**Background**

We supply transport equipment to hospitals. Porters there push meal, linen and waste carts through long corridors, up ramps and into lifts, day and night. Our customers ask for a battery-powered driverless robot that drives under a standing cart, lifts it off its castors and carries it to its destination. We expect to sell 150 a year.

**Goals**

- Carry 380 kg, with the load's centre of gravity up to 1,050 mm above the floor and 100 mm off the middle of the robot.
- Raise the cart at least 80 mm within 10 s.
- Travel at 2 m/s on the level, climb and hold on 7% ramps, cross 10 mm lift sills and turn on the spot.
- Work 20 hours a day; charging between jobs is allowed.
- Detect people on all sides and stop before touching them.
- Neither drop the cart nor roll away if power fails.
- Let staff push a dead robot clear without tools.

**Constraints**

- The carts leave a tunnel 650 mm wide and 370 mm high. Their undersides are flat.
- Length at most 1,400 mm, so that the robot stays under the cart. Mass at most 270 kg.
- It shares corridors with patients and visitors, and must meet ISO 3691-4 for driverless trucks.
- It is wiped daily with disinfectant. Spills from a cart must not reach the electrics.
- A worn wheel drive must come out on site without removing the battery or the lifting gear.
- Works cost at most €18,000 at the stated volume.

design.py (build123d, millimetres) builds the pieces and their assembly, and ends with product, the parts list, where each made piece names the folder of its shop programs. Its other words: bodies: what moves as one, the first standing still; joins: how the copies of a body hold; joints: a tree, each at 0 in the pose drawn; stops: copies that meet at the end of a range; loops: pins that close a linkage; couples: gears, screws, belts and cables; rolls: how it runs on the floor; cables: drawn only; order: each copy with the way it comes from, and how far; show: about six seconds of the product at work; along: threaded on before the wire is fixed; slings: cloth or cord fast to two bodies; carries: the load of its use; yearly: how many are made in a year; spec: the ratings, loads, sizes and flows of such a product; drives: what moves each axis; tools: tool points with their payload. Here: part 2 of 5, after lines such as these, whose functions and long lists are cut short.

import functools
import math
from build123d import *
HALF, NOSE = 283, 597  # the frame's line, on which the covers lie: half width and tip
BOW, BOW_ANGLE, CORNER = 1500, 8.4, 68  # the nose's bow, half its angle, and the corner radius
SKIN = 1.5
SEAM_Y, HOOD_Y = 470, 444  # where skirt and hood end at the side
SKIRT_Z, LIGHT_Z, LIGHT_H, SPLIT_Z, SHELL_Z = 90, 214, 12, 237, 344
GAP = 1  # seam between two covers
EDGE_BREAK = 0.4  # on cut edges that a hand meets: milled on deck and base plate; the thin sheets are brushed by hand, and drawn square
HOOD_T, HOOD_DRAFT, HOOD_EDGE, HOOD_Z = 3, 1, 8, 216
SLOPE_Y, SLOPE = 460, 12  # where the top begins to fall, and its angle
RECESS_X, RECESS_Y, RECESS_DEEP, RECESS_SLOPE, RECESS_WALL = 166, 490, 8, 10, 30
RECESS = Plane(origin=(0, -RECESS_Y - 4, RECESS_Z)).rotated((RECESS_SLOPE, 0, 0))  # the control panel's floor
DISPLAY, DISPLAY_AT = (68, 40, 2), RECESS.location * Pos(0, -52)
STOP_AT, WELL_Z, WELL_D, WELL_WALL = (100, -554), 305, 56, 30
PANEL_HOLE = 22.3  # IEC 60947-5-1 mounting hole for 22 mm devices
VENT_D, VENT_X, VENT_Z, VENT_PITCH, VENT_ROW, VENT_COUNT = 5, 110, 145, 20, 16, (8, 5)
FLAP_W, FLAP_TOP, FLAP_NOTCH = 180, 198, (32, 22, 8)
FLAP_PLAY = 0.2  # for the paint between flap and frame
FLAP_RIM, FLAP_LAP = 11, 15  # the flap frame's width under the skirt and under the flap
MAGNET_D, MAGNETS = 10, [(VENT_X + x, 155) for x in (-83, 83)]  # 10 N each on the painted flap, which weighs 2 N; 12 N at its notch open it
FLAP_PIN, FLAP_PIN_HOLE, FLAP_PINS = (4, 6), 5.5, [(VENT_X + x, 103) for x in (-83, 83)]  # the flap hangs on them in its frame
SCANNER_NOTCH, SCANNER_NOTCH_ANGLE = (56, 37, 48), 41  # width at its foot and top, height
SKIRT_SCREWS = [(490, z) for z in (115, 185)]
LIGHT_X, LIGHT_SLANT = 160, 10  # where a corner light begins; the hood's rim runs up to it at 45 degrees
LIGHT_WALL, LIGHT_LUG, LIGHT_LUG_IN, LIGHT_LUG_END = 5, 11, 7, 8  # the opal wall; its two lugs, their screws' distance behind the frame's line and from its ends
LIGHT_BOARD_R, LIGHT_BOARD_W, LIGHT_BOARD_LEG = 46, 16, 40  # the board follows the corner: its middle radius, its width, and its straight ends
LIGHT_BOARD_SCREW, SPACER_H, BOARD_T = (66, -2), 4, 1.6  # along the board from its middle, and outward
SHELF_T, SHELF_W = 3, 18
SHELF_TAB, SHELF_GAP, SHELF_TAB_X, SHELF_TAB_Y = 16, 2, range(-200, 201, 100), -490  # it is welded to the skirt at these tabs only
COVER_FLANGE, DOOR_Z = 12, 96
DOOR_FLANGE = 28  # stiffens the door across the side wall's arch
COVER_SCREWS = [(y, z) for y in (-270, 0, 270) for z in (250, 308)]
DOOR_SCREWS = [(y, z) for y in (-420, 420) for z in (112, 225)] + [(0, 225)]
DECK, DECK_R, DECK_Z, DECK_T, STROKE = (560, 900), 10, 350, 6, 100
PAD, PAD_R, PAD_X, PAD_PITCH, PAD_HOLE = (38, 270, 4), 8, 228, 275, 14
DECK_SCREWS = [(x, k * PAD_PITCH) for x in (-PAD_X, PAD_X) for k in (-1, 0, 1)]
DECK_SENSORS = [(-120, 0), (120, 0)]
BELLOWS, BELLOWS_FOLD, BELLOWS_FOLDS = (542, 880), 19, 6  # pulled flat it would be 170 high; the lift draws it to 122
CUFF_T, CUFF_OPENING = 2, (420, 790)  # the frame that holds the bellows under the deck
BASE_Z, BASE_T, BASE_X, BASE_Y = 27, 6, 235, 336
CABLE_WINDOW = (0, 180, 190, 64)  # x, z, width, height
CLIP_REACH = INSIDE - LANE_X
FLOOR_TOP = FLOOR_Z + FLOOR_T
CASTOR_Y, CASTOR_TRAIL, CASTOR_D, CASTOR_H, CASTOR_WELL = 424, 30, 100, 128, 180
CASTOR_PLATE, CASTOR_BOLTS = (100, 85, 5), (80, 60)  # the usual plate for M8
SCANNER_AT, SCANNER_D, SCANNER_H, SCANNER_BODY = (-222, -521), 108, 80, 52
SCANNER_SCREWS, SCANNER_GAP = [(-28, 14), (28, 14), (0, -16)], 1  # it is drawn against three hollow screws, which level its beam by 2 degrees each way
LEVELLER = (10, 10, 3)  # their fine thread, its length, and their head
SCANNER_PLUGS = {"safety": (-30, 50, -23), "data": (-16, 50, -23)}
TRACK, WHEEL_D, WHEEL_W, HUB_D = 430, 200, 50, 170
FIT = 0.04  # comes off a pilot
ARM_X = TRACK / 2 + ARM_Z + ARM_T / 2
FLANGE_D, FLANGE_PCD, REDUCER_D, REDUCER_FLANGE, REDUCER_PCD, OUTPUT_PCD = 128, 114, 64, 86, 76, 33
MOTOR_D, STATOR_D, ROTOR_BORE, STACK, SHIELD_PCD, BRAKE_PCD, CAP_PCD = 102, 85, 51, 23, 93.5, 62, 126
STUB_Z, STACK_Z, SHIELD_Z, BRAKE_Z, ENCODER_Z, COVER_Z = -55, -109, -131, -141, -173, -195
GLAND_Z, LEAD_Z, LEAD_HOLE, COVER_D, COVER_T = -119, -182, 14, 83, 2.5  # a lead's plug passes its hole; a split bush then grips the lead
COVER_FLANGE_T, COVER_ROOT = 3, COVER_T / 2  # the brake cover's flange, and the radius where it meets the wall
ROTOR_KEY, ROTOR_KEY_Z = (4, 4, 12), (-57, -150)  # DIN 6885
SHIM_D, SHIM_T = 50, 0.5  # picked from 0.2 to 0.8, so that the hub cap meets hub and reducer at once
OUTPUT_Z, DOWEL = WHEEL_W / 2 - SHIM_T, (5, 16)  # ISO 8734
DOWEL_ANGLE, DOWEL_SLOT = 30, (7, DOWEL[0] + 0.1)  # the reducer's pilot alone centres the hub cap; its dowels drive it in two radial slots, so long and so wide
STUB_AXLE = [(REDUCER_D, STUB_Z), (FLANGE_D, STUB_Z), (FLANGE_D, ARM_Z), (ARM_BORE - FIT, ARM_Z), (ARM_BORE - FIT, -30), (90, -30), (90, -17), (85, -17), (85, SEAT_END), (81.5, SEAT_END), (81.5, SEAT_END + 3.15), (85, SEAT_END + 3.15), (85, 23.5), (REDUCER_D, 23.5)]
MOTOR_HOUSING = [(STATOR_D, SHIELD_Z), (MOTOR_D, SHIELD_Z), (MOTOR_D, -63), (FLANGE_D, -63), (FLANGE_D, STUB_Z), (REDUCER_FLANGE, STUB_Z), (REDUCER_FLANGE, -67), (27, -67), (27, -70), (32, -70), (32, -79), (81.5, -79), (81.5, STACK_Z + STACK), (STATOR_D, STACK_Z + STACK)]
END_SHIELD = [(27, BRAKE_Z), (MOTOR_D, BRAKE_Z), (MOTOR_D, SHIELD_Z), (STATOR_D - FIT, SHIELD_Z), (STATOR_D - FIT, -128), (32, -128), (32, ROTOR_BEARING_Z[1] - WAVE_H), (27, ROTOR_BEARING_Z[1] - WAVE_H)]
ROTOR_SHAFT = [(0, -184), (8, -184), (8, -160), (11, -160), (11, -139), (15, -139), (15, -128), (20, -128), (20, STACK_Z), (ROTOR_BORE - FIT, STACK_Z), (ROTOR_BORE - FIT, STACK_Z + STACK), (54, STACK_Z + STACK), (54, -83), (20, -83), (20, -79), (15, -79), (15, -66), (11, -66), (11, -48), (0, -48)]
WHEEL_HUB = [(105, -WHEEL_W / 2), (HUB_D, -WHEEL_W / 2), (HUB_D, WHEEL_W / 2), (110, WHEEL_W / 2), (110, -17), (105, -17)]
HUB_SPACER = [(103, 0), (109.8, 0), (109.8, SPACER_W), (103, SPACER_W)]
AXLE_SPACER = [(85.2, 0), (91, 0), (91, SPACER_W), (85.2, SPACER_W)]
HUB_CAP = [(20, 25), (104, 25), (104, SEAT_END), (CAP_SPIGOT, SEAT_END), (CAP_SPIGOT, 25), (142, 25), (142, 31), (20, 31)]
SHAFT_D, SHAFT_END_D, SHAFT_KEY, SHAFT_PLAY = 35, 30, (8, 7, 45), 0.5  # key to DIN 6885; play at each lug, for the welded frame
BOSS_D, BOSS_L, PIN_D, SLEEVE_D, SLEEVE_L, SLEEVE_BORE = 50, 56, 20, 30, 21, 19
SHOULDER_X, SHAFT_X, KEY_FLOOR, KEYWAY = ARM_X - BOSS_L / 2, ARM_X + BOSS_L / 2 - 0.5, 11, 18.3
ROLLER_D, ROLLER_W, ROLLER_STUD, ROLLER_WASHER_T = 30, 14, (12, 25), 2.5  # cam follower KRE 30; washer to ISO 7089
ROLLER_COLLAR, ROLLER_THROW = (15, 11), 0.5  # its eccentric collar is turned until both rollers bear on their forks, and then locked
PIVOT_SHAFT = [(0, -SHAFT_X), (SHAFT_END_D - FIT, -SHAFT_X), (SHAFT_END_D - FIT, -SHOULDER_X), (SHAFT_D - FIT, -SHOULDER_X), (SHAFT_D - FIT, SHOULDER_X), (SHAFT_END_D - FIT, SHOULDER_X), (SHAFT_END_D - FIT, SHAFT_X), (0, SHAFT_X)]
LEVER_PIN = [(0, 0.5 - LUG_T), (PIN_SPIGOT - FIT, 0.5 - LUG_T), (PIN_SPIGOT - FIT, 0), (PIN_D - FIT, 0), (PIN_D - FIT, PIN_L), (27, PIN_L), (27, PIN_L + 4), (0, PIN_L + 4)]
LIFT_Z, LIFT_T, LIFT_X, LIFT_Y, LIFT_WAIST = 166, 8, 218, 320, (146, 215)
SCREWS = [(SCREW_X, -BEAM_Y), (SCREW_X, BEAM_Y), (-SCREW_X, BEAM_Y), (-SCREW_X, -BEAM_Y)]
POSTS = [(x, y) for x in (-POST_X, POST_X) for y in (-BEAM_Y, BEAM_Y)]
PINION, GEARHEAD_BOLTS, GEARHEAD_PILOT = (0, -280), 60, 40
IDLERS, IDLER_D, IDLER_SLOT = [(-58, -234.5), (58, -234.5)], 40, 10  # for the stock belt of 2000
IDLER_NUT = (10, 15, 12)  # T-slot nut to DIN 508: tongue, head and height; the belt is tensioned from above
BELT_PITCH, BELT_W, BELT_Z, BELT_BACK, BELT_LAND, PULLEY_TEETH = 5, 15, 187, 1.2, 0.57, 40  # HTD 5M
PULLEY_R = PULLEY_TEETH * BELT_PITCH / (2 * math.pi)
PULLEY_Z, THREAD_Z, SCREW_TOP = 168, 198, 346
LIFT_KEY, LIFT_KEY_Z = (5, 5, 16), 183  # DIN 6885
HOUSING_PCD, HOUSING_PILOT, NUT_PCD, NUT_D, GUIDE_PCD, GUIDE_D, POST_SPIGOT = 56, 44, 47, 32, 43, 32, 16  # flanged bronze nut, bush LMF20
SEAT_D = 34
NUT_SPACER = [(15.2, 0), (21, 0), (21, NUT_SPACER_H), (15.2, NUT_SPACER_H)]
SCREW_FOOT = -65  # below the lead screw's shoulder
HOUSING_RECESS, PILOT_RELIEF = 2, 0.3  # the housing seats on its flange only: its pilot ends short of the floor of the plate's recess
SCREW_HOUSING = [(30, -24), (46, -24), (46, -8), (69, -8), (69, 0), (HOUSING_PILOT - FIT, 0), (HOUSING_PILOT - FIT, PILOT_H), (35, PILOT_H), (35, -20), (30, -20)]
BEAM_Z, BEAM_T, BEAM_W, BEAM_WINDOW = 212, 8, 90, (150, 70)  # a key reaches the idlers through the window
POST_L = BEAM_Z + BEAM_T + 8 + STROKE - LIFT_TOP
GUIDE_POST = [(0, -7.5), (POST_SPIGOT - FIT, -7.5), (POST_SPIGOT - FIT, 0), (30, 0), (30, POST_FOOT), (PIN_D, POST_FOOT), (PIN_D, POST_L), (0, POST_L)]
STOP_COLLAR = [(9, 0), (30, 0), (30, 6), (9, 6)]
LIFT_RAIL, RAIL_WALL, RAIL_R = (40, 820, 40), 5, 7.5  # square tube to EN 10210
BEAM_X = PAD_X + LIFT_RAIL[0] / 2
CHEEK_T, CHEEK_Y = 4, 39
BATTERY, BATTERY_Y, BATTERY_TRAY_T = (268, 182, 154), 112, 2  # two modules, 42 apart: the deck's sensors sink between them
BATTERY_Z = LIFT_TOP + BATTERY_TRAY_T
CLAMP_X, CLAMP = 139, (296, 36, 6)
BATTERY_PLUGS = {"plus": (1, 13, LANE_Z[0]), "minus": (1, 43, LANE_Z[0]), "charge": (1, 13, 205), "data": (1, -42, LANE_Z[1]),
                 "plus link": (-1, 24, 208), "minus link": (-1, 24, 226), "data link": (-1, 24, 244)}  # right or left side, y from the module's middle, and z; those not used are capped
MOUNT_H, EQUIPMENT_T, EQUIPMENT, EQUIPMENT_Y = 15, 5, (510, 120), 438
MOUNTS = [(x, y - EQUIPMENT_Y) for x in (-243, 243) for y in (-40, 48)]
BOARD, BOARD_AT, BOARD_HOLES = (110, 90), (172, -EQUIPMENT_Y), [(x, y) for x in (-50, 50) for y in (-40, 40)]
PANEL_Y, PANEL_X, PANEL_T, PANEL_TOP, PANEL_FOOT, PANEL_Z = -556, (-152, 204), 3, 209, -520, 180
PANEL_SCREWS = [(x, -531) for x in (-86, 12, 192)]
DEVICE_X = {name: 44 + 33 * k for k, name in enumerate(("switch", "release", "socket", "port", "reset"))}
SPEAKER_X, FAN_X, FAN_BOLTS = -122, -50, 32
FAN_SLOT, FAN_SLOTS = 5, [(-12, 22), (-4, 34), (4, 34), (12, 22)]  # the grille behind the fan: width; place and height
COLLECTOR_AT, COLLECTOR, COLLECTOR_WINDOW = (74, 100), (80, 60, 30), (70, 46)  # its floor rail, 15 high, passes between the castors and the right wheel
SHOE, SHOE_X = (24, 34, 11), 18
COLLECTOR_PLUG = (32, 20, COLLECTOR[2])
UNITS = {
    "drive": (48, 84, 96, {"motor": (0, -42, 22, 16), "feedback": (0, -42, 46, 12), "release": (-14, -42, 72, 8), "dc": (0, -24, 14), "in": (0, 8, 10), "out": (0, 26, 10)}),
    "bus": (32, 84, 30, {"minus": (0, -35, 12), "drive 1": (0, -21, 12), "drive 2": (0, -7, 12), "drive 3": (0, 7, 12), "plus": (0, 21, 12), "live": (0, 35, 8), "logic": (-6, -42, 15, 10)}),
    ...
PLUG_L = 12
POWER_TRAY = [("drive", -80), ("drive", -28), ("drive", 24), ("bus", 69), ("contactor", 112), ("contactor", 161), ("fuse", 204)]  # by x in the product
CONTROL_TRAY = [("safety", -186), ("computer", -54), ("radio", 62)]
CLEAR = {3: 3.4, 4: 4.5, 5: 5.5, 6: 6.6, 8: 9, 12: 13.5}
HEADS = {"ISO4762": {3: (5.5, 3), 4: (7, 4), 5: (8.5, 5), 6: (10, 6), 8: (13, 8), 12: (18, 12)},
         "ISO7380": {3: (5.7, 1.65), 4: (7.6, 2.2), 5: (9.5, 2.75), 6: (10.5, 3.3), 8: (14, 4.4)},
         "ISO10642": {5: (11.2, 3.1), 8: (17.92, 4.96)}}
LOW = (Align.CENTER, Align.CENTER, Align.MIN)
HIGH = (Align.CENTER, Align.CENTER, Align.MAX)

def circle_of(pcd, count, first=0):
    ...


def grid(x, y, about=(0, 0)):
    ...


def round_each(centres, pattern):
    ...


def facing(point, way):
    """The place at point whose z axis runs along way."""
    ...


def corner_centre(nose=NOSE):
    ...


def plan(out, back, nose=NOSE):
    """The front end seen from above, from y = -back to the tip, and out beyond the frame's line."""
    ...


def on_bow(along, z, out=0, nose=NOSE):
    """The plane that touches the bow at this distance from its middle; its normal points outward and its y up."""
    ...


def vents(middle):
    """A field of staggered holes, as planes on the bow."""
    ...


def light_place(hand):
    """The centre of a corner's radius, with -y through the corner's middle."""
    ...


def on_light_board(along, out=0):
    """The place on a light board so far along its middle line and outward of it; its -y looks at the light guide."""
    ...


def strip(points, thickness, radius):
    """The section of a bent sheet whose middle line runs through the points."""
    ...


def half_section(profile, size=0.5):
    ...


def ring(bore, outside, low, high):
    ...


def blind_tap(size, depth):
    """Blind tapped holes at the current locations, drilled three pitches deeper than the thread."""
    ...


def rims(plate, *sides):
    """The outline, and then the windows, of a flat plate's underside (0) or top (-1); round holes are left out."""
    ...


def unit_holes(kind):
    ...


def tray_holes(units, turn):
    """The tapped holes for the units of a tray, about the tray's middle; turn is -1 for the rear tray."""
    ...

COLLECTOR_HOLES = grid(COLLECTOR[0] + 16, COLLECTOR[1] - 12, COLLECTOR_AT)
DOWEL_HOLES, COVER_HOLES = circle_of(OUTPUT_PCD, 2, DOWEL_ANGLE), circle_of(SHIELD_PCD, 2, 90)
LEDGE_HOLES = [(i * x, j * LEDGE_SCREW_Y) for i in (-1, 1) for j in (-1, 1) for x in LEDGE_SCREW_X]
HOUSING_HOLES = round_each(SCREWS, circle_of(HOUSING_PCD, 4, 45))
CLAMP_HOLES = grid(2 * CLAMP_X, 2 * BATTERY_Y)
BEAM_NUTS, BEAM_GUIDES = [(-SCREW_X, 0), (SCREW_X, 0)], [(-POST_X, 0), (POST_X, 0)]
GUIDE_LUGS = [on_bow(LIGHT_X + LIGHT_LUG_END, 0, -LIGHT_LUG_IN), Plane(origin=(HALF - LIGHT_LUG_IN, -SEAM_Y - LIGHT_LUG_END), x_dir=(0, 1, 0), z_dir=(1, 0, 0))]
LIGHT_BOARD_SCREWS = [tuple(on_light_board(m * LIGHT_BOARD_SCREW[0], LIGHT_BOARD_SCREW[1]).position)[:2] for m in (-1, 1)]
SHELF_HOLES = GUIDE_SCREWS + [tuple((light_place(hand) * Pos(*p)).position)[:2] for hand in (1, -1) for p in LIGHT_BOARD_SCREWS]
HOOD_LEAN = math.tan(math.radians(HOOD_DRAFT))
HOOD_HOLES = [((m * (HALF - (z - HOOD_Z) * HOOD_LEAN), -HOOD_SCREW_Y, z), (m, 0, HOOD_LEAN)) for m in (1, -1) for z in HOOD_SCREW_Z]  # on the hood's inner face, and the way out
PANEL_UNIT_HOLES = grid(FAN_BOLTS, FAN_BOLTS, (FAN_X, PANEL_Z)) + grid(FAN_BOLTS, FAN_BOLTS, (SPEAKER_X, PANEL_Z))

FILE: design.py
def make_pivot_shaft():
    with BuildPart() as shaft:
        revolve(half_section(PIVOT_SHAFT), Axis.Z)
        with BuildSketch(Plane.YZ.offset(KEY_FLOOR)):
            with Locations((0, -ARM_X), (0, ARM_X)):
                SlotOverall(SHAFT_KEY[2], SHAFT_KEY[0], rotation=90)
        extrude(amount=SHAFT_KEY[1], mode=Mode.SUBTRACT)
        with Locations(*[facing((0, 0, m * SHAFT_X), (0, 0, m)) for m in (1, -1)]):
            blind_tap(12, 20)
    return shaft.part


def make_lever_pin():
    """Serves as the lever's pivot and, in its sleeve, as its stop."""
    with BuildPart() as pin:
        revolve(half_section(LEVER_PIN), Axis.Z)
        with Locations(facing((0, 0, LEVER_PIN[0][1]), (0, 0, -1))):
            blind_tap(8, 17)
    return pin.part


def make_stop_sleeve():
    with BuildPart() as sleeve:
        Cylinder(SLEEVE_D / 2, SLEEVE_L)
        Hole(SLEEVE_BORE / 2)
    return sleeve.part


# ---- Wheel drive
def make_stub_axle():
    with BuildPart() as axle:
        revolve(half_section(STUB_AXLE), Axis.Z)
        with PolarLocations(FLANGE_PCD / 2, 6, 30):
            Hole(CLEAR[6] / 2)
        with Locations(*[facing((*p, STUB_Z), (0, 0, -1)) for p in circle_of(REDUCER_PCD, 4, 45)]):
            blind_tap(5, 10)
    return axle.part


def make_motor_housing():
    with BuildPart() as housing:
        revolve(half_section(MOTOR_HOUSING), Axis.Z)
        with PolarLocations(FLANGE_PCD / 2, 6, 30):
            Hole(CLEAR[6] / 2)
        with Locations(*[facing((*p, SHIELD_Z), (0, 0, -1)) for p in circle_of(SHIELD_PCD, 4, 45)]):
            blind_tap(4, 11)
        with Locations(facing((MOTOR_D / 2, 0, GLAND_Z), (1, 0, 0))):
            Hole(16 / 2, 11)
    return housing.part


def make_end_shield():
    with BuildPart() as shield:
        revolve(half_section(END_SHIELD), Axis.Z)
        with PolarLocations(SHIELD_PCD / 2, 4, 45):
            Hole(CLEAR[4] / 2)
        with Locations(*circle_of(BRAKE_PCD, 3, 60), *COVER_HOLES):
            Hole(4 / 2)
    return shield.part


def make_rotor_shaft():
    with BuildPart() as shaft:
        revolve(half_section(ROTOR_SHAFT), Axis.Z)
        with BuildSketch(Plane.YZ.offset(3)):
            with Locations(*[(0, z) for z in ROTOR_KEY_Z]):
                SlotOverall(ROTOR_KEY[2], ROTOR_KEY[0], rotation=90)
        extrude(amount=3, mode=Mode.SUBTRACT)
    return shaft.part


def make_brake_cover(drilled=True):
    length = BRAKE_Z - COVER_Z
    floor, inner_floor = (COVER_D / 2 - 1, -length), (COVER_D / 2 - 1 - COVER_T, COVER_T - length)
    root, mouth = (COVER_D / 2 - COVER_FLANGE_T / length, -COVER_FLANGE_T), (COVER_D / 2 - COVER_T, 0)
    with BuildPart() as cover:
        with BuildSketch(Plane.XZ) as section:
            Polygon((0, -length), floor, root, (MOTOR_D / 2, -COVER_FLANGE_T), (MOTOR_D / 2, 0), mouth, inner_floor, (0, COVER_T - length), align=None)
            for corner, radius in ((floor, 4), (inner_floor, 4 - COVER_T), (root, COVER_ROOT), (mouth, COVER_ROOT + COVER_T)):
                fillet(section.vertices().sort_by_distance((*corner, 0))[0], radius)
        revolve(axis=Axis.Z)
        with BuildSketch():
            with PolarLocations(SHIELD_PCD / 2 + 5, 4, 45):  # the end shield's screws bear on steel, through these notches
                SlotCenterToCenter(10, 8)
            with Locations(*COVER_HOLES):
                Circle(CLEAR[4] / 2)
        extrude(amount=-COVER_FLANGE_T, mode=Mode.SUBTRACT)
        if drilled:
            with Locations(*[facing((m * COVER_D / 2, 0, LEAD_Z - BRAKE_Z), (m, 0, 0)) for m in (1, -1)]):  # the drive's lead to brake and encoder, and the safety controller's own
                Hole(LEAD_HOLE / 2, 6)
    return cover.part


def make_wheel_hub():
    with BuildPart() as hub:
        revolve(half_section(WHEEL_HUB), Axis.Z)
        with Locations(*[(*p, WHEEL_W / 2) for p in circle_of(CAP_PCD, 6)]):
            blind_tap(6, 13)
    return hub.part


def make_tyre():
    with BuildPart() as tyre:
        Cylinder(WHEEL_D / 2, WHEEL_W - 2)
        chamfer(tyre.edges().filter_by(GeomType.CIRCLE), 3)
        Hole(HUB_D / 2)
    return tyre.part


def make_hub_spacer():
    with BuildPart() as spacer:
        revolve(half_section(HUB_SPACER), Axis.Z)
    return spacer.part


def make_axle_spacer():
    with BuildPart() as spacer:
        revolve(half_section(AXLE_SPACER), Axis.Z)
    return spacer.part


def make_hub_cap():
    with BuildPart() as cap:
        revolve(half_section(HUB_CAP), Axis.Z)
        with Locations(*circle_of(CAP_PCD, 6), *circle_of(OUTPUT_PCD, 6)):
            Hole(CLEAR[6] / 2)
        with BuildSketch(Plane.XY.offset(WHEEL_W / 2)):
            with Locations(*DOWEL_HOLES):
                SlotOverall(*DOWEL_SLOT, rotation=DOWEL_ANGLE)
        extrude(amount=HUB_CAP[-1][1] - WHEEL_W / 2, mode=Mode.SUBTRACT)
    return cap.part


def make_drive_shim():
    with BuildPart() as shim:
        with BuildSketch():
            Circle(SHIM_D / 2)
            Circle(21 / 2, mode=Mode.SUBTRACT)
            with Locations(*circle_of(OUTPUT_PCD, 6), *DOWEL_HOLES):
                Circle(CLEAR[6] / 2, mode=Mode.SUBTRACT)
        extrude(amount=SHIM_T)
    return shim.part


# ---- Lift
def make_lift_plate():
    with BuildPart() as plate:
        with BuildSketch() as outline:
            Rectangle(2 * LIFT_WAIST[0], 2 * LIFT_Y)
            with GridLocations(0, LIFT_Y + LIFT_WAIST[1], 1, 2):
                Rectangle(2 * LIFT_X, LIFT_Y - LIFT_WAIST[1])
            with Locations((0, LIFT_Y)):  # the motor cables rise through this bay
                Rectangle(CABLE_WINDOW[2], 80, mode=Mode.SUBTRACT)
            fillet(outline.vertices(), 6)
            with GridLocations(2 * LIFT_WAIST[0], 0, 2, 1):  # room for the motor screws, as the bogie rises
                RectangleRounded(8, 40, 3, mode=Mode.SUBTRACT)
            with GridLocations(0, 190, 1, 2):
                RectangleRounded(170, 150, 20, mode=Mode.SUBTRACT)
            with Locations(*IDLERS):
                RectangleRounded(IDLER_NUT[0] + 0.2, IDLER_SLOT + IDLER_NUT[1] + 3, 1.5, mode=Mode.SUBTRACT)
            for places, d in ((SCREWS, 30), (POSTS, POST_SPIGOT), ([PINION], GEARHEAD_PILOT), (HOUSING_HOLES, 5), (CLAMP_HOLES, 6), (LEDGE_HOLES, CLEAR[8]), (grid(GEARHEAD_BOLTS, GEARHEAD_BOLTS, PINION), CLEAR[5])):
                with Locations(*places):
                    Circle(d / 2, mode=Mode.SUBTRACT)
        extrude(amount=LIFT_T)
        with Locations(*SCREWS):
            Cylinder(HOUSING_PILOT / 2, HOUSING_RECESS, align=LOW, mode=Mode.SUBTRACT)
    return plate.part


def make_screw_housing():
    with BuildPart() as housing:
        revolve(half_section(SCREW_HOUSING), Axis.Z)
        with PolarLocations(HOUSING_PCD / 2, 4, 45):
            Hole(CLEAR[5] / 2)
    return housing.part


def make_nut_spacer():
    with BuildPart() as spacer:
        revolve(half_section(NUT_SPACER), Axis.Z)
    return spacer.part


def make_guide_post():
    with BuildPart() as post:
        revolve(half_section(GUIDE_POST, 0.8), Axis.Z)
        with Locations((0, 0, POST_L), facing((0, 0, GUIDE_POST[0][1]), (0, 0, -1))):
            blind_tap(8, 17)
    return post.part


def make_stop_collar():
    with BuildPart() as collar:
        revolve(half_section(STOP_COLLAR), Axis.Z)
    return collar.part


def make_lift_beam():
    with BuildPart() as beam:
        with BuildSketch():
            RectangleRounded(2 * BEAM_X, BEAM_W, 4)
            RectangleRounded(*BEAM_WINDOW, 8, mode=Mode.SUBTRACT)
            for places, d in ((BEAM_NUTS + BEAM_GUIDES, SEAT_D), (round_each(BEAM_NUTS, circle_of(NUT_PCD, 4, 45)), CLEAR[6]), (round_each(BEAM_GUIDES, circle_of(GUIDE_PCD, 4, 45)), 5)):
                with Locations(*places):
                    Circle(d / 2, mode=Mode.SUBTRACT)
        extrude(amount=BEAM_T)
    return beam.part


def make_lift_cheek():
    height = DECK_Z - BEAM_Z - BEAM_T
    with BuildPart() as cheek:
        with BuildSketch(Plane.XZ):
            Rectangle(2 * BEAM_X - 12, height - CUFF_T - LIFT_RAIL[2], align=(Align.CENTER, Align.MIN))
            Rectangle(2 * (BEAM_X - LIFT_RAIL[0]), height, align=(Align.CENTER, Align.MIN))
            with Locations(*[(x, height / 2) for x in (-115, 0, 115)]):
                RectangleRounded(90, height - 56, 15, mode=Mode.SUBTRACT)
        extrude(amount=CHEEK_T / 2, both=True)
    return cheek.part


def make_lift_rail():
    width, length, height = LIFT_RAIL
    with BuildPart() as rail:
        with BuildSketch(Plane.XZ):
            RectangleRounded(width, height, RAIL_R)
            RectangleRounded(width - 2 * RAIL_WALL, height - 2 * RAIL_WALL, RAIL_R - RAIL_WALL, mode=Mode.SUBTRACT)
        extrude(amount=length / 2, both=True)
        with Locations(*[(0, k * PAD_PITCH, height / 2) for k in (-1, 0, 1)]):
            Hole(5 / 2, RAIL_WALL + 1)
    return rail.part


def make_bellows_frame():
    with BuildPart() as frame:
        with BuildSketch():
            RectangleRounded(BELLOWS[0] + 2, BELLOWS[1] + 2, 3)
            RectangleRounded(*CUFF_OPENING, 20, mode=Mode.SUBTRACT)
            with Locations(*DECK_SCREWS):
                Circle(CLEAR[5] / 2, mode=Mode.SUBTRACT)
        extrude(amount=CUFF_T)
    return frame.part


def make_deck_plate(chamfered=True):
    with BuildPart() as deck:
        with BuildSketch():
            RectangleRounded(*DECK, DECK_R)
            with Locations(*DECK_SENSORS):
                Circle(30 / 2, mode=Mode.SUBTRACT)  # M30 x 1.5
        extrude(amount=DECK_T)
        if chamfered:
            chamfer(rims(deck.part, 0, -1).edges(), EDGE_BREAK)
        with Locations(*[(*p, DECK_T) for p in DECK_SCREWS]):
            CounterSinkHole(CLEAR[5] / 2, HEADS["ISO10642"][5][0] / 2, counter_sink_angle=90)
    return deck.part


def make_grip_pad():
    with BuildPart() as pad:
        with BuildSketch():
            RectangleRounded(*PAD[:2], PAD_R)
            Circle(PAD_HOLE / 2, mode=Mode.SUBTRACT)
        extrude(amount=PAD[2])
    return pad.part


# ---- Battery and electrics
def make_battery_tray():
    y, t = BATTERY[1] / 2 + 3, BATTERY_TRAY_T
    with BuildPart() as tray:
        with BuildSketch(Plane.YZ):
            add(strip([(-y, 24), (-y, t / 2), (y, t / 2), (y, 24)], t, t))
        extrude(amount=CLAMP[0] / 2, both=True)
        with GridLocations(2 * CLAMP_X, 0, 2, 1):
            Hole(CLEAR[6] / 2)
    return tray.part


def make_battery_clamp():
    with BuildPart() as clamp:
        with BuildSketch():
            RectangleRounded(CLAMP[0] + 4, CLAMP[1], 6)
            with GridLocations(2 * CLAMP_X, 0, 2, 1):
                Circle(CLEAR[6] / 2, mode=Mode.SUBTRACT)
        extrude(amount=CLAMP[2])
    return clamp.part


def equipment_tray(units, turn):
    """An aluminium plate on four rubber mounts, which also spreads the heat of its units."""
    with BuildPart() as tray:
        with BuildSketch():
            RectangleRounded(*EQUIPMENT, 6)
            with Locations(*[(x, y + EQUIPMENT_Y) for x, y in MOUNTS]):
                Circle(CLEAR[4] / 2, mode=Mode.SUBTRACT)
            with Locations(*tray_holes(units, turn)):
                Circle(4 / 2, mode=Mode.SUBTRACT)
            with Locations(*round_each([(BOARD_AT[0], 0)], BOARD_HOLES)):
                Circle(3 / 2, mode=Mode.SUBTRACT)
        extrude(amount=EQUIPMENT_T)
    return tray.part


def make_control_tray():
    return equipment_tray(CONTROL_TRAY, 1)


def make_power_tray():
    return equipment_tray(POWER_TRAY, -1)


def make_service_panel():
    y, z = PANEL_Y + PANEL_T / 2, FLOOR_TOP + PANEL_T / 2
    with BuildPart() as panel:
        with BuildSketch(Plane.YZ.offset(PANEL_X[0])):
            add(strip([(y, PANEL_TOP), (y, z), (PANEL_FOOT, z)], PANEL_T, PANEL_T))
        extrude(amount=PANEL_X[1] - PANEL_X[0], dir=(1, 0, 0))
        with BuildSketch(Plane.XZ.offset(-PANEL_Y)):
            with Locations(*[(x, PANEL_Z) for x in DEVICE_X.values()]):
                Circle(PANEL_HOLE / 2)
            for x, height in FAN_SLOTS:
                with Locations((FAN_X + x, PANEL_Z)):
                    SlotOverall(height, FAN_SLOT, rotation=90)
            with Locations((SPEAKER_X, PANEL_Z)):
                Circle(26 / 2)
            with Locations(*PANEL_UNIT_HOLES):
                Circle(3 / 2)
        extrude(amount=-PANEL_T, mode=Mode.SUBTRACT)
        with Locations(*PANEL_SCREWS):
            Hole(CLEAR[4] / 2)
    return panel.part


def make_interface_board():
    with BuildPart() as board:
        with BuildSketch():
            Rectangle(*BOARD)
            with Locations(*BOARD_HOLES):
                Circle(3.2 / 2, mode=Mode.SUBTRACT)
        extrude(amount=BOARD_T)
    return board.part


def make_light_board():
    """About the centre of the corner's radius; its LEDs stand along the outer edge, 15 behind the light guide."""
    arc = LIGHT_BOARD_R * math.radians(90 - BOW_ANGLE) / 2
    outer, inner = ([on_light_board(s, m * LIGHT_BOARD_W / 2).position for s in (-arc - LIGHT_BOARD_LEG, -arc, 0, arc, arc + LIGHT_BOARD_LEG)] for m in (1, -1))
    with BuildPart() as board:
        with BuildSketch():
            with BuildLine():
                ThreePointArc(*outer[1:4])
                Polyline(outer[3], outer[4], inner[4], inner[3])
                ThreePointArc(*inner[1:4])
                Polyline(inner[1], inner[0], outer[0], outer[1])
            make_face()
            with Locations(*LIGHT_BOARD_SCREWS):
                Circle(3.2 / 2, mode=Mode.SUBTRACT)
        extrude(amount=BOARD_T, dir=(0, 0, 1))
    return board.part


# ---- Covers
def hood_form(inset, low=HOOD_Z, back=HOOD_Y):
    """The hood as a solid, inset from its outer face: 0 is the outside and the forming tool, HOOD_T the inside."""
    top = Plane(origin=(0, -SLOPE_Y, SHELL_Z)).rotated((SLOPE, 0, 0))
    spread = lambda wall: inset * math.tan(math.radians(45 - wall / 2))
    with BuildPart() as form:
        with BuildSketch(Plane.XY.offset(low)):
            add(plan(HOOD_T - inset + (HOOD_Z - low) * HOOD_LEAN, back - 30))
        extrude(amount=SHELL_Z - inset - low, taper=HOOD_DRAFT)
        split(bisect_by=top.offset(-inset), keep=Keep.BOTTOM)
        split(bisect_by=Plane.XZ.offset(back), keep=Keep.TOP)
        fillet([e for e in form.edges() if abs(e.center().Y + SLOPE_Y) < 1 and abs(e.center().X) < 1], 60 - inset)
        fillet([e for e in form.edges() if e.bounding_box().min.Z > WELL_Z - 10 and e.center().Y < -back - 1 and (abs(e.center().X) > 100 or e.center().Y < -NOSE + 20)], HOOD_EDGE - inset)
        with BuildSketch(RECESS.offset(-inset)):
            with Locations((0, -100)):
                RectangleRounded(2 * (RECESS_X - 4 + spread(RECESS_WALL)), 200 + 2 * spread(RECESS_WALL), 10 + spread(RECESS_WALL))
        extrude(amount=20, taper=-RECESS_WALL, mode=Mode.SUBTRACT)
        with Locations((*STOP_AT, WELL_Z - inset)):
            foot = WELL_D / 2 + spread(WELL_WALL)
            Cone(foot, foot + 30 * math.tan(math.radians(WELL_WALL)), 30, align=LOW, mode=Mode.SUBTRACT)
    return form.part


def make_hood():
    with BuildPart() as hood:
        add(hood_form(0))
        add(hood_form(HOOD_T, HOOD_Z - 5, HOOD_Y - 5), mode=Mode.SUBTRACT)
        with BuildSketch(Plane.XZ):  # room for the corner lights
            top, foot = LIGHT_Z + LIGHT_H + 0.5, LIGHT_X - LIGHT_SLANT
            Polygon((foot, LIGHT_Z), (2 * HALF, LIGHT_Z), (2 * HALF, top), (LIGHT_X, top), (foot, top - LIGHT_SLANT), align=None)
            mirror(about=Plane.YZ)
        extrude(amount=NOSE + 10, mode=Mode.SUBTRACT)
        with Locations((0, -SEAM_Y + 20, LIGHT_Z)):  # the side door runs on under the hood
            Box(2 * HALF + 20, 40, SPLIT_Z + GAP - LIGHT_Z, align=LOW, mode=Mode.SUBTRACT)
        with Locations((*STOP_AT, WELL_Z), DISPLAY_AT):
            Hole(PANEL_HOLE / 2, 10)
        with Locations(*[facing(*hole) for hole in HOOD_HOLES]):
            Hole(CLEAR[4] / 2, HOOD_T + 1)
    return hood.part


def bow_strip(out, middle, width, low, high):
    """A piece of sheet rolled to the bow, with its inner face this far out."""
    a, b = ((middle + m * width / 2) / BOW for m in (-1, 1))
    with BuildPart() as sheet:
        with BuildSketch(Plane.XY.offset(low)):
            with BuildLine():
                arcs = [CenterArc((0, BOW - NOSE), BOW + r, math.degrees(a) - 90, math.degrees(b - a)) for r in (out, out + SKIN)]
                for k in (0, 1):
                    Line(arcs[0] @ k, arcs[1] @ k)
            make_face()
        extrude(amount=high - low, dir=(0, 0, 1))
    return sheet.part


def make_skirt():
    foot, top, height = SCANNER_NOTCH
    a, centre = math.radians(SCANNER_NOTCH_ANGLE), corner_centre()
    with BuildPart() as skirt:
        with BuildSketch(Plane.XY.offset(SKIRT_Z)):
            add(plan(SKIN, SEAM_Y))
            add(plan(0, SEAM_Y - 1), mode=Mode.SUBTRACT)
        extrude(amount=LIGHT_Z - SKIRT_Z)
        with BuildSketch(on_bow(VENT_X, SKIRT_Z)):
            RectangleRounded(FLAP_W + 2 * GAP, 2 * (FLAP_TOP + GAP - SKIRT_Z), 3)
        extrude(amount=6, both=True, mode=Mode.SUBTRACT)
        for reach in (0.8, 1.1):  # the scanner's notch, square to the rolled sheet
            with BuildSketch(Plane(origin=(-centre.X, centre.Y, SKIRT_Z), x_dir=(math.sin(a), -math.cos(a), 0), z_dir=(-math.cos(a), -math.sin(a), 0)).offset(reach * CORNER)):
                Polygon((-reach * foot / 2, -1), (reach * foot / 2, -1), (reach * top / 2, height), (-reach * top / 2, height), align=None)
        loft(ruled=True, mode=Mode.SUBTRACT)
        with Locations(*vents(-VENT_X)):
            Hole(VENT_D / 2, 4)
        with Locations(*[facing((m * HALF, -y, z), (m, 0, 0)) for m in (1, -1) for y, z in SKIRT_SCREWS]):
            Hole(CLEAR[4] / 2, 4)
    return skirt.part


def make_flap():
    wide, narrow, deep = FLAP_NOTCH
    with BuildPart() as flap:
        add(bow_strip(FLAP_PLAY, VENT_X, FLAP_W, SKIRT_Z, FLAP_TOP))
        with BuildSketch(on_bow(VENT_X, FLAP_TOP)):
            Polygon((-narrow / 2, -deep), (narrow / 2, -deep), (wide / 2, 0), (-wide / 2, 0), align=None)
        extrude(amount=4, both=True, mode=Mode.SUBTRACT)
        with Locations(*vents(VENT_X)):
            Hole(VENT_D / 2, 4)
    return flap.part


def make_flap_frame():
    with BuildPart() as frame:
        add(bow_strip(-SKIN, VENT_X, FLAP_W + 2 * FLAP_RIM, SKIRT_Z, FLAP_TOP + FLAP_RIM))
        with BuildSketch(on_bow(VENT_X, SKIRT_Z)):
            RectangleRounded(FLAP_W - 2 * FLAP_LAP, 2 * (FLAP_TOP - SKIRT_Z), 4)
        extrude(amount=6, both=True, mode=Mode.SUBTRACT)
        with Locations(*[on_bow(*p) for p in MAGNETS]):
            Hole((MAGNET_D + 0.3) / 2, 4)
        with Locations(*[on_bow(x, z + (FLAP_PIN_HOLE - FLAP_PIN[0]) / 2) for x, z in FLAP_PINS]):
            Hole(FLAP_PIN_HOLE / 2, 4)
    return frame.part


def make_light_shelf():
    """Stiffens the skirt's upper edge and carries the corner lights."""
    with BuildPart() as shelf:
        with BuildSketch():
            with Locations(*[(x, -NOSE) for x in SHELF_TAB_X]):
                Rectangle(SHELF_TAB, 50)
            with Locations((HALF, SHELF_TAB_Y), (-HALF, SHELF_TAB_Y)):
                Rectangle(50, SHELF_TAB)
            add(plan(0, SEAM_Y), mode=Mode.INTERSECT)
            add(plan(-SHELF_GAP, SEAM_Y))
            with BuildSketch(mode=Mode.SUBTRACT):
                add(plan(-SHELF_W, SEAM_Y - 1))
                for hand in (1, -1):
                    with Locations(light_place(hand)):
                        Rectangle(300, 100, align=(Align.CENTER, Align.MAX), mode=Mode.SUBTRACT)
            with Locations(*SHELF_HOLES):
                Circle(3 / 2, mode=Mode.SUBTRACT)
        extrude(amount=SHELF_T)
    return shelf.part

def make_light_guide():
    """A thin opal wall, lit from right behind; turned over, it serves the other corner."""
    lugs = [Location(lug.origin, math.degrees(math.atan2(lug.x_dir.Y, lug.x_dir.X))) for lug in GUIDE_LUGS]
    with BuildPart() as guide:
        with BuildSketch():
            add(plan(HOOD_T, SEAM_Y + 0.5))
            add(plan(HOOD_T - LIGHT_WALL, SEAM_Y), mode=Mode.SUBTRACT)
            with Locations((LIGHT_X + 0.5, -NOSE)):
                Rectangle(200, 400, align=(Align.MIN, Align.CENTER), mode=Mode.INTERSECT)
            with Locations(lugs[0] * Pos(0, 1 - LIGHT_LUG_IN)):  # its tail closes the hood's slant from behind
                Rectangle(LIGHT_LUG_END + LIGHT_SLANT + 2, LIGHT_WALL - 1, align=(Align.MAX, Align.MIN))
            with Locations(*lugs):
                Circle(LIGHT_LUG / 2)
                Rectangle(LIGHT_LUG, LIGHT_LUG_IN, align=(Align.CENTER, Align.MAX))
                Circle(CLEAR[3] / 2, mode=Mode.SUBTRACT)
        extrude(amount=LIGHT_H / 2, both=True)
    return guide.part


def make_side_cover():
    x, z = SKIN / 2, SHELL_Z - SKIN / 2
    with BuildPart() as cover:
        with BuildSketch(Plane.XZ):
            add(strip([(x, SPLIT_Z + GAP), (x, z), (SKIN - COVER_FLANGE, z)], SKIN, 2))
        extrude(amount=HOOD_Y - GAP, both=True)
        with Locations(*[facing((0, *p), (1, 0, 0)) for p in COVER_SCREWS]):
            Hole(CLEAR[4] / 2, 3)
    return cover.part


def make_side_door():
    x, z = SKIN / 2, DOOR_Z + SKIN / 2
    with BuildPart() as door:
        with BuildSketch(Plane.XZ):
            add(strip([(SKIN - DOOR_FLANGE, z), (x, z), (x, SPLIT_Z)], SKIN, 2))
        extrude(amount=SEAM_Y - GAP, both=True)
        with Locations(*[facing((0, *p), (1, 0, 0)) for p in DOOR_SCREWS]):
            Hole(CLEAR[4] / 2, 3)
    return door.part


# ---- Bought parts, to their catalogue sizes
@functools.cache
def screw(standard, size, length):
    across, high = HEADS[standard][size]
    top = 0 if standard == "ISO10642" else high
    with BuildPart() as bolt:
        Cylinder(size / 2, length, align=HIGH)
        chamfer(bolt.edges().group_by(Axis.Z)[0], 0.1 * size)
        if standard == "ISO10642":
            Cone(size / 2, across / 2, high, align=HIGH)
        elif standard == "ISO7380":
            with BuildSketch(Plane.XZ):
                with BuildLine():
                    Polyline((0.4 * size, high), (0, high), (0, 0), (across / 2, 0), (across / 2, 0.15 * high))
                    RadiusArc((across / 2, 0.15 * high), (0.4 * size, high), -size)
                make_face()
            revolve(axis=Axis.Z)
        else:
            Cylinder(across / 2, high, align=LOW)
            chamfer(bolt.edges().group_by(Axis.Z)[-1], 0.08 * size)
        with BuildSketch(Plane.XY.offset(top)):
            RegularPolygon((0.4 if standard == "ISO4762" else 0.31) * size, 6, major_radius=False)
        extrude(amount=-0.55 * high, mode=Mode.SUBTRACT)
    return bolt.part


def round_part(profile, edge=0.3):
    with BuildPart() as part:
        revolve(half_section(profile, edge), Axis.Z)
    return part.part


def bearing_rings(size):
    bore, outside, width = size
    split_at = bore + 0.32 * (outside - bore)
    return round_part(ring(bore, split_at, 0, width)), round_part(ring(split_at + 0.2, outside, 0, width))


def circlip(groove, outside, thickness):
    with BuildPart() as clip:
        with BuildSketch():
            Circle(outside / 2)
            Circle(groove / 2, mode=Mode.SUBTRACT)
            Rectangle(outside, 0.12 * groove, align=(Align.MIN, Align.CENTER), mode=Mode.SUBTRACT)
        extrude(amount=thickness)
    return clip.part


def parallel_key(size):
    """Lies along z, with its underside on x = 0."""
    with BuildPart() as key:
        with BuildSketch(Plane.YZ):
            SlotOverall(size[2], size[0], rotation=90)
        extrude(amount=size[1])
    return key.part


def keyed(profile, width, reach, edge=0.3):
    """A hub with a keyway toward +x."""
    with BuildPart() as hub:
        revolve(half_section(profile, edge), Axis.Z)
        Box(reach, width, 1000, align=(Align.MIN, Align.CENTER, Align.CENTER), mode=Mode.SUBTRACT)
    return hub.part


def make_reducer_case():
    with BuildPart() as case:
        revolve(half_section([(20.2, -61), (REDUCER_FLANGE - FIT, -61), (REDUCER_FLANGE - FIT, STUB_Z), (REDUCER_D - FIT, STUB_Z), (REDUCER_D - FIT, 18), (44.2, 18), (44.2, -45), (20.2, -45)]), Axis.Z)
        with PolarLocations(REDUCER_PCD / 2, 4, 45):
            Hole(CLEAR[5] / 2)
    return case.part


def make_reducer_output():
    with BuildPart() as carrier:
        revolve(half_section([(0, -44.8), (44, -44.8), (44, 18.2), (50, 18.2), (50, OUTPUT_Z), (20 - FIT, OUTPUT_Z), (20 - FIT, 29), (0, 29)]), Axis.Z)
        with Locations(*[(*p, OUTPUT_Z) for p in circle_of(OUTPUT_PCD, 6)]):
            blind_tap(6, 12)
        with Locations(*[(*p, OUTPUT_Z) for p in DOWEL_HOLES]):
            Hole(DOWEL[0] / 2, 10)
    return carrier.part


def make_motor_windings():
    with BuildPart() as windings:
        with Locations((0, 0, STACK_Z - 5.5), (0, 0, STACK_Z + STACK)):
            Cylinder(80 / 2, 5.5, align=LOW)
        with Locations((0, 0, STACK_Z)):
            with PolarLocations(36, 18):
                Cylinder(3, STACK, align=LOW)
        Hole(64 / 2)
    return windings.part


def make_motor_stator():
    with BuildPart() as stack:
        with BuildSketch(Plane.XY.offset(STACK_Z)):
            Circle((STATOR_D - FIT) / 2)
            Circle(63 / 2, mode=Mode.SUBTRACT)
            with PolarLocations(36, 18):
                Circle(3, mode=Mode.SUBTRACT)
        extrude(amount=STACK)
    return stack.part


def make_brake_body():
    """Coil, armature plate and three sleeves; the disc runs between the plate and the end shield."""
    with BuildPart() as brake:
        revolve(half_section([(24, ENCODER_Z), (75, ENCODER_Z), (75, -151), (72, -151), (72, -150.6), (75, -150.6), (75, BRAKE_Z - 5.1), (24, BRAKE_Z - 5.1)]), Axis.Z)
        with Locations(*[(*p, BRAKE_Z) for p in circle_of(BRAKE_PCD, 3, 60)]):
            Cylinder(4, 6, align=HIGH)
            Hole(CLEAR[4] / 2)
    return brake.part


def make_encoder_body():
    with BuildPart() as encoder:
        revolve(half_section(ring(14.2, 42, ENCODER_Z - 13, ENCODER_Z), 1), Axis.Z)
        with Locations((21, 0, LEAD_Z), (-21, 0, LEAD_Z)):
            Box(10, 12, 8)  # sockets
    return encoder.part


def make_gland():
    with BuildPart() as gland:
        Cylinder(16 / 2, 7, align=HIGH)
        with BuildSketch():
            RegularPolygon(19 / 2, 6, major_radius=False)
        extrude(amount=16)
        Hole(8.2 / 2)
    return gland.part


def make_castor_plate():
    with BuildPart() as plate:
        with BuildSketch(Plane.XY.offset(CASTOR_H)):
            RectangleRounded(*CASTOR_PLATE[:2], 10)
            with GridLocations(*CASTOR_BOLTS, 2, 2):
                Circle(CLEAR[8] / 2, mode=Mode.SUBTRACT)
        extrude(amount=-CASTOR_PLATE[2])
        revolve(half_section([(0, 122), (50.1, 122), (50.1, 117), (40.1, 117), (40.1, 112), (84, 112), (84, 124), (0, 124)]), Axis.Z)  # the swivel's race
    return plate.part


def make_castor_fork():
    with BuildPart() as fork:
        revolve(half_section([(0, 103), (80, 103), (80, 111.95), (40, 111.95), (40, 117.1), (50, 117.1), (50, 121.9), (0, 121.9)]), Axis.Z)
        with BuildSketch(Plane.YZ):
            Polygon((-30, 104), (CASTOR_TRAIL - 20, CASTOR_D / 2), (CASTOR_TRAIL + 20, CASTOR_D / 2), (36, 104), align=None)
            with Locations((CASTOR_TRAIL, CASTOR_D / 2)):
                Circle(20)
        extrude(amount=8, both=True)
        with Locations(facing((0, CASTOR_TRAIL, CASTOR_D / 2), (1, 0, 0))):
            Cylinder(10, 64)
            with Locations((0, 0, -31), (0, 0, 31)):
                Cylinder(14, 3.8)
    return fork.part


def make_roller_stud():
    """From the face that bears on the lever; the stud points to -z, and a key in its end turns the collar."""
    d, length = ROLLER_STUD
    with BuildPart() as stud:
        revolve(half_section([(0, -length), (d, -length), (d, 0), (23, 0), (23, 2), (16, 2), (16, ROLLER_W - 1), (23, ROLLER_W - 1), (23, ROLLER_W + 1), (0, ROLLER_W + 1)], 0.3), Axis.Z)
        with Locations((-ROLLER_THROW, 0)):
            Cylinder((ROLLER_COLLAR[0] - FIT) / 2, ROLLER_COLLAR[1], align=HIGH)
        with BuildSketch(Plane.XY.offset(-length)):
            RegularPolygon(6 / 2, 6, major_radius=False)
        extrude(amount=5, mode=Mode.SUBTRACT)
    return stud.part


def make_roller_ring():
    return round_part([(23.1, 0.6), (ROLLER_D, 0.6), (ROLLER_D, ROLLER_W + 0.6), (23.1, ROLLER_W + 0.6), (23.1, ROLLER_W - 1.05), (16.05, ROLLER_W - 1.05), (16.05, 2.05), (23.1, 2.05)])


def make_leveller():
    d, length, head = LEVELLER
    with BuildPart() as sleeve:
        Cylinder(d / 2, length, align=LOW)
        with BuildSketch(Plane.XY.offset(length)):
            RegularPolygon(12 / 2, 6, major_radius=False)
        extrude(amount=head)
        Hole(CLEAR[5] / 2)
    return sleeve.part


def make_scanner_body():
    with BuildPart() as body:
        with BuildSketch():
            Circle(SCANNER_D / 2)
            with Locations((2, 25)):
                RectangleRounded(92, 50, 12)
        extrude(amount=-SCANNER_BODY)
        fillet(body.edges().group_by(Axis.Z)[0], 3)
        with Locations(*SCANNER_SCREWS):
            blind_tap(5, 10)
        with Locations(*[facing(plug, (0, 1, 0)) for plug in SCANNER_PLUGS.values()]):
            Cylinder(6, PLUG_L, align=LOW)
        with Locations(Rot(0, 0, 180 + SCANNER_NOTCH_ANGLE) * Pos(SCANNER_D / 2, 0, -20)):  # the display's recess
            Box(8, 28, 24, mode=Mode.SUBTRACT)
    return body.part


def make_scanner_display():
    with BuildPart() as display:
        with Locations(Rot(0, 0, 180 + SCANNER_NOTCH_ANGLE) * Pos(SCANNER_D / 2 - 2.5, 0, -20)):
            Box(3, 27.8, 23.8)
    return display.part


def make_lead_screw():
    """From the shoulder that stands on the pulley; its ends are machined to order."""
    with BuildPart() as spindle:
        revolve(half_section([(0, SCREW_FOOT), (15, SCREW_FOOT), (15, 0), (20, 0), (20, SCREW_TOP - THREAD_Z), (0, SCREW_TOP - THREAD_Z)]), Axis.Z)
        with BuildSketch(Plane.YZ.offset(4.5)):
            with Locations((0, LIFT_KEY_Z - THREAD_Z)):
                SlotOverall(LIFT_KEY[2], LIFT_KEY[0], rotation=90)
        extrude(amount=4, mode=Mode.SUBTRACT)
        with BuildSketch(Plane.XY.offset(SCREW_TOP - THREAD_Z)):  # a key holds it against its lock nut, and times it
            RegularPolygon(8 / 2, 6, major_radius=False)
        extrude(amount=-8, mode=Mode.SUBTRACT)
    return spindle.part


def make_lead_nut():
    with BuildPart() as nut:
        revolve(half_section([(20.4, -10), (58, -10), (58, 0), (NUT_D - FIT, 0), (NUT_D - FIT, 32), (20.4, 32)]), Axis.Z)
        Box(60, 44, 80, mode=Mode.INTERSECT)
        with PolarLocations(NUT_PCD / 2, 4, 45):
            Hole(6 / 2)
    return nut.part


def make_linear_bush():
    with BuildPart() as bush:
        revolve(half_section([(PIN_D + FIT, -34), (GUIDE_D - FIT, -34), (GUIDE_D - FIT, 0), (54, 0), (54, 8), (PIN_D + FIT, 8)]), Axis.Z)
        with PolarLocations(GUIDE_PCD / 2, 4, 45):
            Hole(CLEAR[5] / 2)
    return bush.part


def make_pulley():
    tip, low, high = PULLEY_R - BELT_LAND, BELT_Z - BELT_W / 2 - 1 - PULLEY_Z, BELT_Z + BELT_W / 2 + 1 - PULLEY_Z
    top = THREAD_Z - PULLEY_Z
    with BuildPart() as pulley:
        add(keyed([(15, 0), (21, 0), (26, 2.5), (26, low - 2), (69, low - 2), (69, low), (2 * tip, low), (2 * tip, high), (69, high), (69, top), (15, top)], LIFT_KEY[0], 9.8))
        with BuildSketch(Plane.XY.offset(low)):
            with PolarLocations(tip - 0.55, PULLEY_TEETH):
                Circle(1.65)
        extrude(amount=high - low, mode=Mode.SUBTRACT)
    return pulley.part


def belt_way():
    """The belt's pitch line, anticlockwise, as (centre, radius, heading in, heading out) at each wheel; an idler's radius is negative."""
    back = -IDLER_D / 2 - BELT_BACK
    wheels = [*[(Vector(p), PULLEY_R) for p in SCREWS], (Vector(IDLERS[0]), back), (Vector(PINION), PULLEY_R), (Vector(IDLERS[1]), back)]
    headings = [math.atan2((b - a).Y, (b - a).X) - math.asin((s - r) / (b - a).length) for (a, r), (b, s) in zip(wheels, wheels[1:] + wheels[:1])]
    return [(c, r, headings[k - 1], headings[k - 1] + math.copysign((math.copysign(1, r) * (headings[k] - headings[k - 1])) % math.tau, r)) for k, (c, r) in enumerate(wheels)]


def belt_spot(wheel, heading, inward=0.0):
    return wheel[0] + Vector(math.sin(heading), -math.cos(heading)) * (wheel[1] - inward)


BELT_WAY = belt_way()
BELT_ARCS = [r * (out - into) for c, r, into, out in BELT_WAY]
BELT_RUNS = [(belt_spot(b, b[2]) - belt_spot(a, a[3])).length for a, b in zip(BELT_WAY, BELT_WAY[1:] + BELT_WAY[:1])]
BELT_TEETH = round((sum(BELT_ARCS) + sum(BELT_RUNS)) / BELT_PITCH)
BELT_STEP = (sum(BELT_ARCS) + sum(BELT_RUNS)) / BELT_TEETH


def belt_point(s, inward):
    for wheel, arc, run in zip(BELT_WAY, BELT_ARCS, BELT_RUNS):
        if s < arc:
            return belt_spot(wheel, wheel[2] + s / wheel[1], inward)
        if s < arc + run:
            return belt_spot(wheel, wheel[3], inward) + Vector(math.cos(wheel[3]), math.sin(wheel[3])) * (s - arc)
        s -= arc + run


def pulley_turn(k):
    """How far wheel k is turned, so that its grooves take the belt's teeth."""
    middle = sum(BELT_ARCS[:k]) + sum(BELT_RUNS[:k]) + BELT_ARCS[k] / 2
    tooth = belt_point((math.floor(middle / BELT_STEP) + 0.5) * BELT_STEP, 0) - BELT_WAY[k][0]
    return math.degrees(math.atan2(tooth.Y, tooth.X)) % (360 / PULLEY_TEETH)


def make_belt():
    teeth = [belt_point((k + 0.5) * BELT_STEP + along, BELT_LAND + deep) for k in range(BELT_TEETH) for along, deep in ((-1.4, 0), (-0.75, 1.8), (0.75, 1.8), (1.4, 0))]
    with BuildPart() as belt:
        with BuildLine() as back:
            for a, b in zip(BELT_WAY, BELT_WAY[1:] + BELT_WAY[:1]):
                ThreePointArc(*[belt_spot(a, h, -BELT_BACK) for h in (a[2], (a[2] + a[3]) / 2, a[3])])
                Line(belt_spot(a, a[3], -BELT_BACK), belt_spot(b, b[2], -BELT_BACK))
        extrude(Face(back.wire(), [Wire.make_polygon(teeth)]), BELT_W, dir=(0, 0, 1))
    return belt.part


def make_lock_nut():
    with BuildPart() as nut:
        revolve(half_section([(15, -5), (25, -5), (25, -1), (21, 0), (15, 0)]), Axis.Z)
        with PolarLocations(12.5, 4):
            Box(4, 4, 12, mode=Mode.SUBTRACT)
    return nut.part


LIFT_MOTOR_END, LIFT_MOTOR_Z = 205, -50  # from the gearhead's axis and face


def make_lift_motor():
    """Servo motor with brake and encoder on a right-angle gearhead, from the middle of its flange."""
    with BuildPart() as case:
        with BuildSketch():
            RectangleRounded(GEARHEAD_BOLTS + 14, GEARHEAD_BOLTS + 14, 6)
        extrude(amount=-10)
        with BuildSketch():
            RectangleRounded(64, 64, 14)
        extrude(amount=LIFT_MOTOR_Z - 32)
        Cylinder((GEARHEAD_PILOT - FIT) / 2, 1.5, align=LOW)
        with BuildSketch(Plane.XZ):
            with Locations((0, LIFT_MOTOR_Z)):
                RectangleRounded(60, 60, 10)
        extrude(amount=-LIFT_MOTOR_END + 26)
        with Locations(facing((0, 0, LIFT_MOTOR_Z), (0, 1, 0))):
            Cylinder(28, LIFT_MOTOR_END, align=LOW)
        with Locations(*[facing((x, LIFT_MOTOR_END, LIFT_MOTOR_Z), (0, 1, 0)) for x in (-9, 9)]):
            Cylinder(7, PLUG_L, align=LOW)
        Hole(20.1 / 2, 40)
        with Locations(*grid(GEARHEAD_BOLTS, GEARHEAD_BOLTS)):
            Hole(5 / 2, 10.5)
    return case.part


def make_lift_motor_shaft():
    top = THREAD_Z - 0.5 - LIFT_Z
    with BuildPart() as shaft:
        revolve(half_section([(0, -39.9), (20, -39.9), (20, PULLEY_Z - LIFT_Z), (15, PULLEY_Z - LIFT_Z), (15, top), (0, top)]), Axis.Z)
        with BuildSketch(Plane.YZ.offset(4.5)):
            with Locations((0, LIFT_KEY_Z - LIFT_Z)):
                SlotOverall(LIFT_KEY[2], LIFT_KEY[0], rotation=90)
        extrude(amount=4, mode=Mode.SUBTRACT)
        with Locations((0, 0, top)):
            blind_tap(6, 12)
    return shaft.part


def make_battery():
    with BuildPart() as battery:
        Box(*BATTERY, align=LOW)
        fillet(battery.edges().filter_by(Axis.Z), 8)
        with Locations(*[facing((m * BATTERY[0] / 2, y, z - BATTERY_Z), (m, 0, 0)) for m, y, z in BATTERY_PLUGS.values()]):
            Cylinder(7, PLUG_L, align=LOW)
        with Locations(*[(0, y, BATTERY[2]) for y in (-58, 58)]):  # recessed grips
            Box(110, 30, 40, mode=Mode.SUBTRACT)
    return battery.part


def cased_unit(kind):
    """A unit in its case, on a foot with screw holes, with its keyed plugs in their sockets."""
    width, depth, height, sockets = UNITS[kind]
    with BuildPart() as unit:
        with BuildSketch():
            RectangleRounded(width, depth + 26, 3)
            with Locations(*unit_holes(kind)):
                Circle(CLEAR[4] / 2, mode=Mode.SUBTRACT)
        extrude(amount=3)
        with BuildSketch():
            RectangleRounded(width, depth, 4)
        extrude(amount=height)
        if kind in ("drive", "computer", "converter"):  # cooling fins
            with Locations((0, depth / 2, height / 2 + 8)):
                with GridLocations(8, 0, int(width / 8) - 1, 1):
                    Box(4, 16, height, mode=Mode.SUBTRACT)
        for *spot, d in sockets.values():
            with Locations(facing(spot, (0, spot[1], 0)) if len(spot) == 3 else Pos(*spot, height)):
                Cylinder(d / 2, PLUG_L, align=LOW)
                with Locations((d / 2, 0)):
                    Box(2, 2, PLUG_L - 4, align=LOW)
    return unit.part


def make_collector_body():
    with BuildPart() as body:
        Box(*COLLECTOR, align=LOW)
        Box(COLLECTOR[0] + 30, COLLECTOR[1], 3, align=LOW)
        Box(COLLECTOR_WINDOW[0] - 6, COLLECTOR_WINDOW[1] - 6, BASE_T + 4, align=HIGH)
        with Locations(*[(x - COLLECTOR_AT[0], y - COLLECTOR_AT[1]) for x, y in COLLECTOR_HOLES]):
            Hole(CLEAR[4] / 2)
        with Locations(COLLECTOR_PLUG):
            Cylinder(6, PLUG_L, align=LOW)
    return body.part


def make_collector_shoe():
    with BuildPart() as shoe:
        Box(*SHOE, align=HIGH)
        chamfer(shoe.edges().group_by(Axis.Z)[0], 3)
    return shoe.part


def make_tube_plug():
    width, bore = LIFT_RAIL[0], LIFT_RAIL[0] - 2 * RAIL_WALL + FIT
    with BuildPart() as plug:
        with BuildSketch():
            RectangleRounded(width, width, RAIL_R)
        extrude(amount=2.5)
        with BuildSketch():
            RectangleRounded(bore, bore, RAIL_R - RAIL_WALL)
            Rectangle(bore - 5, bore - 5, mode=Mode.SUBTRACT)
        extrude(amount=-12)
    return plug.part


def grommet(hole, bore, plate):
    """Its barb lies under z = 0, its flange on the plate."""
    return round_part([(bore, -2), (hole, -2), (hole + 2, 0), (hole, 0), (hole, plate), (hole + 6, plate), (hole + 6, plate + 2), (bore, plate + 2)])


def cable_clip(bore, foot):
    """About its bore, which runs along y; its foot sticks to the wall at +x."""
    with BuildPart() as clip:
        with BuildSketch(Plane.XZ):
            Circle(bore / 2 + 1.5)
            Rectangle(CLIP_REACH, min(6, bore), align=(Align.MIN, Align.CENTER))
            with Locations((CLIP_REACH, 0)):
                Rectangle(2, foot, align=(Align.MAX, Align.CENTER))
            Circle(bore / 2, mode=Mode.SUBTRACT)
        extrude(amount=6, both=True)
    return clip.part


def make_earth_strap():
    with BuildPart() as strap:
        with BuildSketch(Plane.YZ):
            add(strip([(-10, -1), (14, -1), (44, 0.8 - BASE_Z)], 2, 6))
        extrude(amount=10, both=True)
        Hole(CLEAR[5] / 2)
    return strap.part


def barrel_sensor(size, ahead, behind):
    """A threaded barrel whose lock nut seats on z = 0, with its thread toward -z."""
    with BuildPart() as sensor:
        Cylinder(size / 2, ahead, align=HIGH)
        with BuildSketch():
            RegularPolygon(0.5 * size + 2.5, 6, major_radius=False)
        extrude(amount=4)
        if behind:
            Cylinder(size / 2, behind, align=LOW)
    return sensor.part
